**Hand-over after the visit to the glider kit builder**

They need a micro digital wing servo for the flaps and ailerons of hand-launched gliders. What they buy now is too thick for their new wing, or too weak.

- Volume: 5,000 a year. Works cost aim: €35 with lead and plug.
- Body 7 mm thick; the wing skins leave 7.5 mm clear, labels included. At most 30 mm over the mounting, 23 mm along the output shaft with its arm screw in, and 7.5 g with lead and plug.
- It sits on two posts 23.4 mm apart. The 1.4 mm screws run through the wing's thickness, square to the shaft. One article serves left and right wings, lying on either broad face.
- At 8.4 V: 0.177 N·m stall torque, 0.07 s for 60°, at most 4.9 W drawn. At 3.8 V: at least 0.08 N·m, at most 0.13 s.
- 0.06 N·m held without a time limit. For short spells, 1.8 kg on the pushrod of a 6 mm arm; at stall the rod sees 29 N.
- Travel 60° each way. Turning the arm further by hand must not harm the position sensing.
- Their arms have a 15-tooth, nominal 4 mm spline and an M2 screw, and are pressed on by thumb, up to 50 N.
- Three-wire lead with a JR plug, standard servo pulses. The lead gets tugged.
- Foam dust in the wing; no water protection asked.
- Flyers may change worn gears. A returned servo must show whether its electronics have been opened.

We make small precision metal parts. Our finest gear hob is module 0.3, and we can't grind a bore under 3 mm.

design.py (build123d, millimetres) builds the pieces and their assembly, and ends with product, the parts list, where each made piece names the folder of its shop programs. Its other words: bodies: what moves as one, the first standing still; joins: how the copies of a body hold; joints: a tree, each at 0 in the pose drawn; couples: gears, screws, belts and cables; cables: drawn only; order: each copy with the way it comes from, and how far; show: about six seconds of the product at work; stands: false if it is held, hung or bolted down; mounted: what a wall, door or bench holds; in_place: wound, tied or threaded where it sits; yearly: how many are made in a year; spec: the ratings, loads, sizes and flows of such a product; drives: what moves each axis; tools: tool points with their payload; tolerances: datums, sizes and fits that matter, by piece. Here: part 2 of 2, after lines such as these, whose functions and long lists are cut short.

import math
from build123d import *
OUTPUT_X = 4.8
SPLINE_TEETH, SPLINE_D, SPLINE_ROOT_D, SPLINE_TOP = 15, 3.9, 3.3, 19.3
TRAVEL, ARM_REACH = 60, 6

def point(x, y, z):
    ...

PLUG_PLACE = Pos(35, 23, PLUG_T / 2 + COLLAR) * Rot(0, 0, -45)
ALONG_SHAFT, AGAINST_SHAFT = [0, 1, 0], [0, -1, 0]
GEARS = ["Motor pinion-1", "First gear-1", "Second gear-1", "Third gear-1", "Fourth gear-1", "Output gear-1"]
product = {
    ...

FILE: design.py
    "order": [
        {"put": ["Frame-1"]},
        {"put": ["Pin A-1", "Pin B-1"], "from": ALONG_SHAFT, "travel": 6},
        {"put": ["Foot bush-1"], "from": ALONG_SHAFT, "travel": 5},
        {"group": "motor", "steps": [
            {"put": ["Motor can-1", "Motor cap-1", "Motor rotor-1"]},
            {"put": ["Motor pinion-1"], "from": ALONG_SHAFT, "travel": 3}]},
        {"put": ["@motor"], "from": AGAINST_SHAFT, "travel": 8},
        {"put": ["Potentiometer-1", "Potentiometer shaft-1"], "from": AGAINST_SHAFT, "travel": 15},
        {"put": ["Control board-1"], "from": AGAINST_SHAFT, "travel": 8},
        {"put": ["Lead anchor-1"], "in_place": "poured"},  # the lead is already threaded through grommet and bottom cover, and soldered
        *[{"put": [gear], "from": ALONG_SHAFT, "travel": 6} for gear in GEARS[1:]],
        {"group": "top", "steps": [
            {"put": ["Gear cover-1"]},
            {"put": ["Output bush-1"], "from": AGAINST_SHAFT, "travel": 5}]},
        {"put": ["@top"], "from": ALONG_SHAFT, "travel": 8},
        {"group": "bottom", "steps": [
            {"put": ["Bottom cover-1"]},
            {"put": ["Insulating film-1"], "from": ALONG_SHAFT, "travel": 6},
            {"put": ["Grommet-1"], "from": AGAINST_SHAFT, "travel": 5}]},
        {"put": ["@bottom"], "from": AGAINST_SHAFT, "travel": 9},
        {"put": [f"Case screw-{k}" for k in (1, 2, 3, 4)], "from": ALONG_SHAFT, "travel": 15},
        {"put": ["Arm screw-1"], "from": ALONG_SHAFT, "travel": 5},
        {"put": ["Window label-1"], "from": [0, 0, 1], "travel": 3},
        {"put": ["Window label-2"], "from": [0, 0, -1], "travel": 3},
        {"put": ["Seal label-1"], "from": [-1, -1, 0], "travel": 5},
        {"group": "plug", "steps": [
            {"put": ["Plug housing-1"]},
            {"put": [f"Plug contact-{k}" for k in (1, 2, 3)], "from": list(-Plane(PLUG_PLACE).y_dir), "travel": 16}]},
        {"put": ["@plug"], "from": [0, 0, 1], "travel": 10},
    ],
    "show": [
        {"move": {"output": TRAVEL}, "seconds": 1.0},
        {"move": {"output": -TRAVEL}, "seconds": 1.8},
        {"move": {"output": TRAVEL / 2}, "seconds": 1.2},
        {"move": {"output": -TRAVEL / 2}, "seconds": 1.0},
        {"move": {"output": 0}, "seconds": 1.0},
    ],
    "spec": {"grams": 6.5, "volts": 8.4, "watts": 4.9,
             # Stall torque, the pushrod's force on a 6 mm arm, and a thumb that presses the arm on
             "loads": [{"joint": "output", "newton_metres": 0.177},
                       {"on": "Output gear-1", "newtons": 29, "way": [1, 0, 0], "at": point(OUTPUT_X, 0, SPLINE_TOP - 1)},
                       {"on": "Output gear-1", "newtons": 50, "way": AGAINST_SHAFT, "at": point(OUTPUT_X, 0, SPLINE_TOP)}]},
}
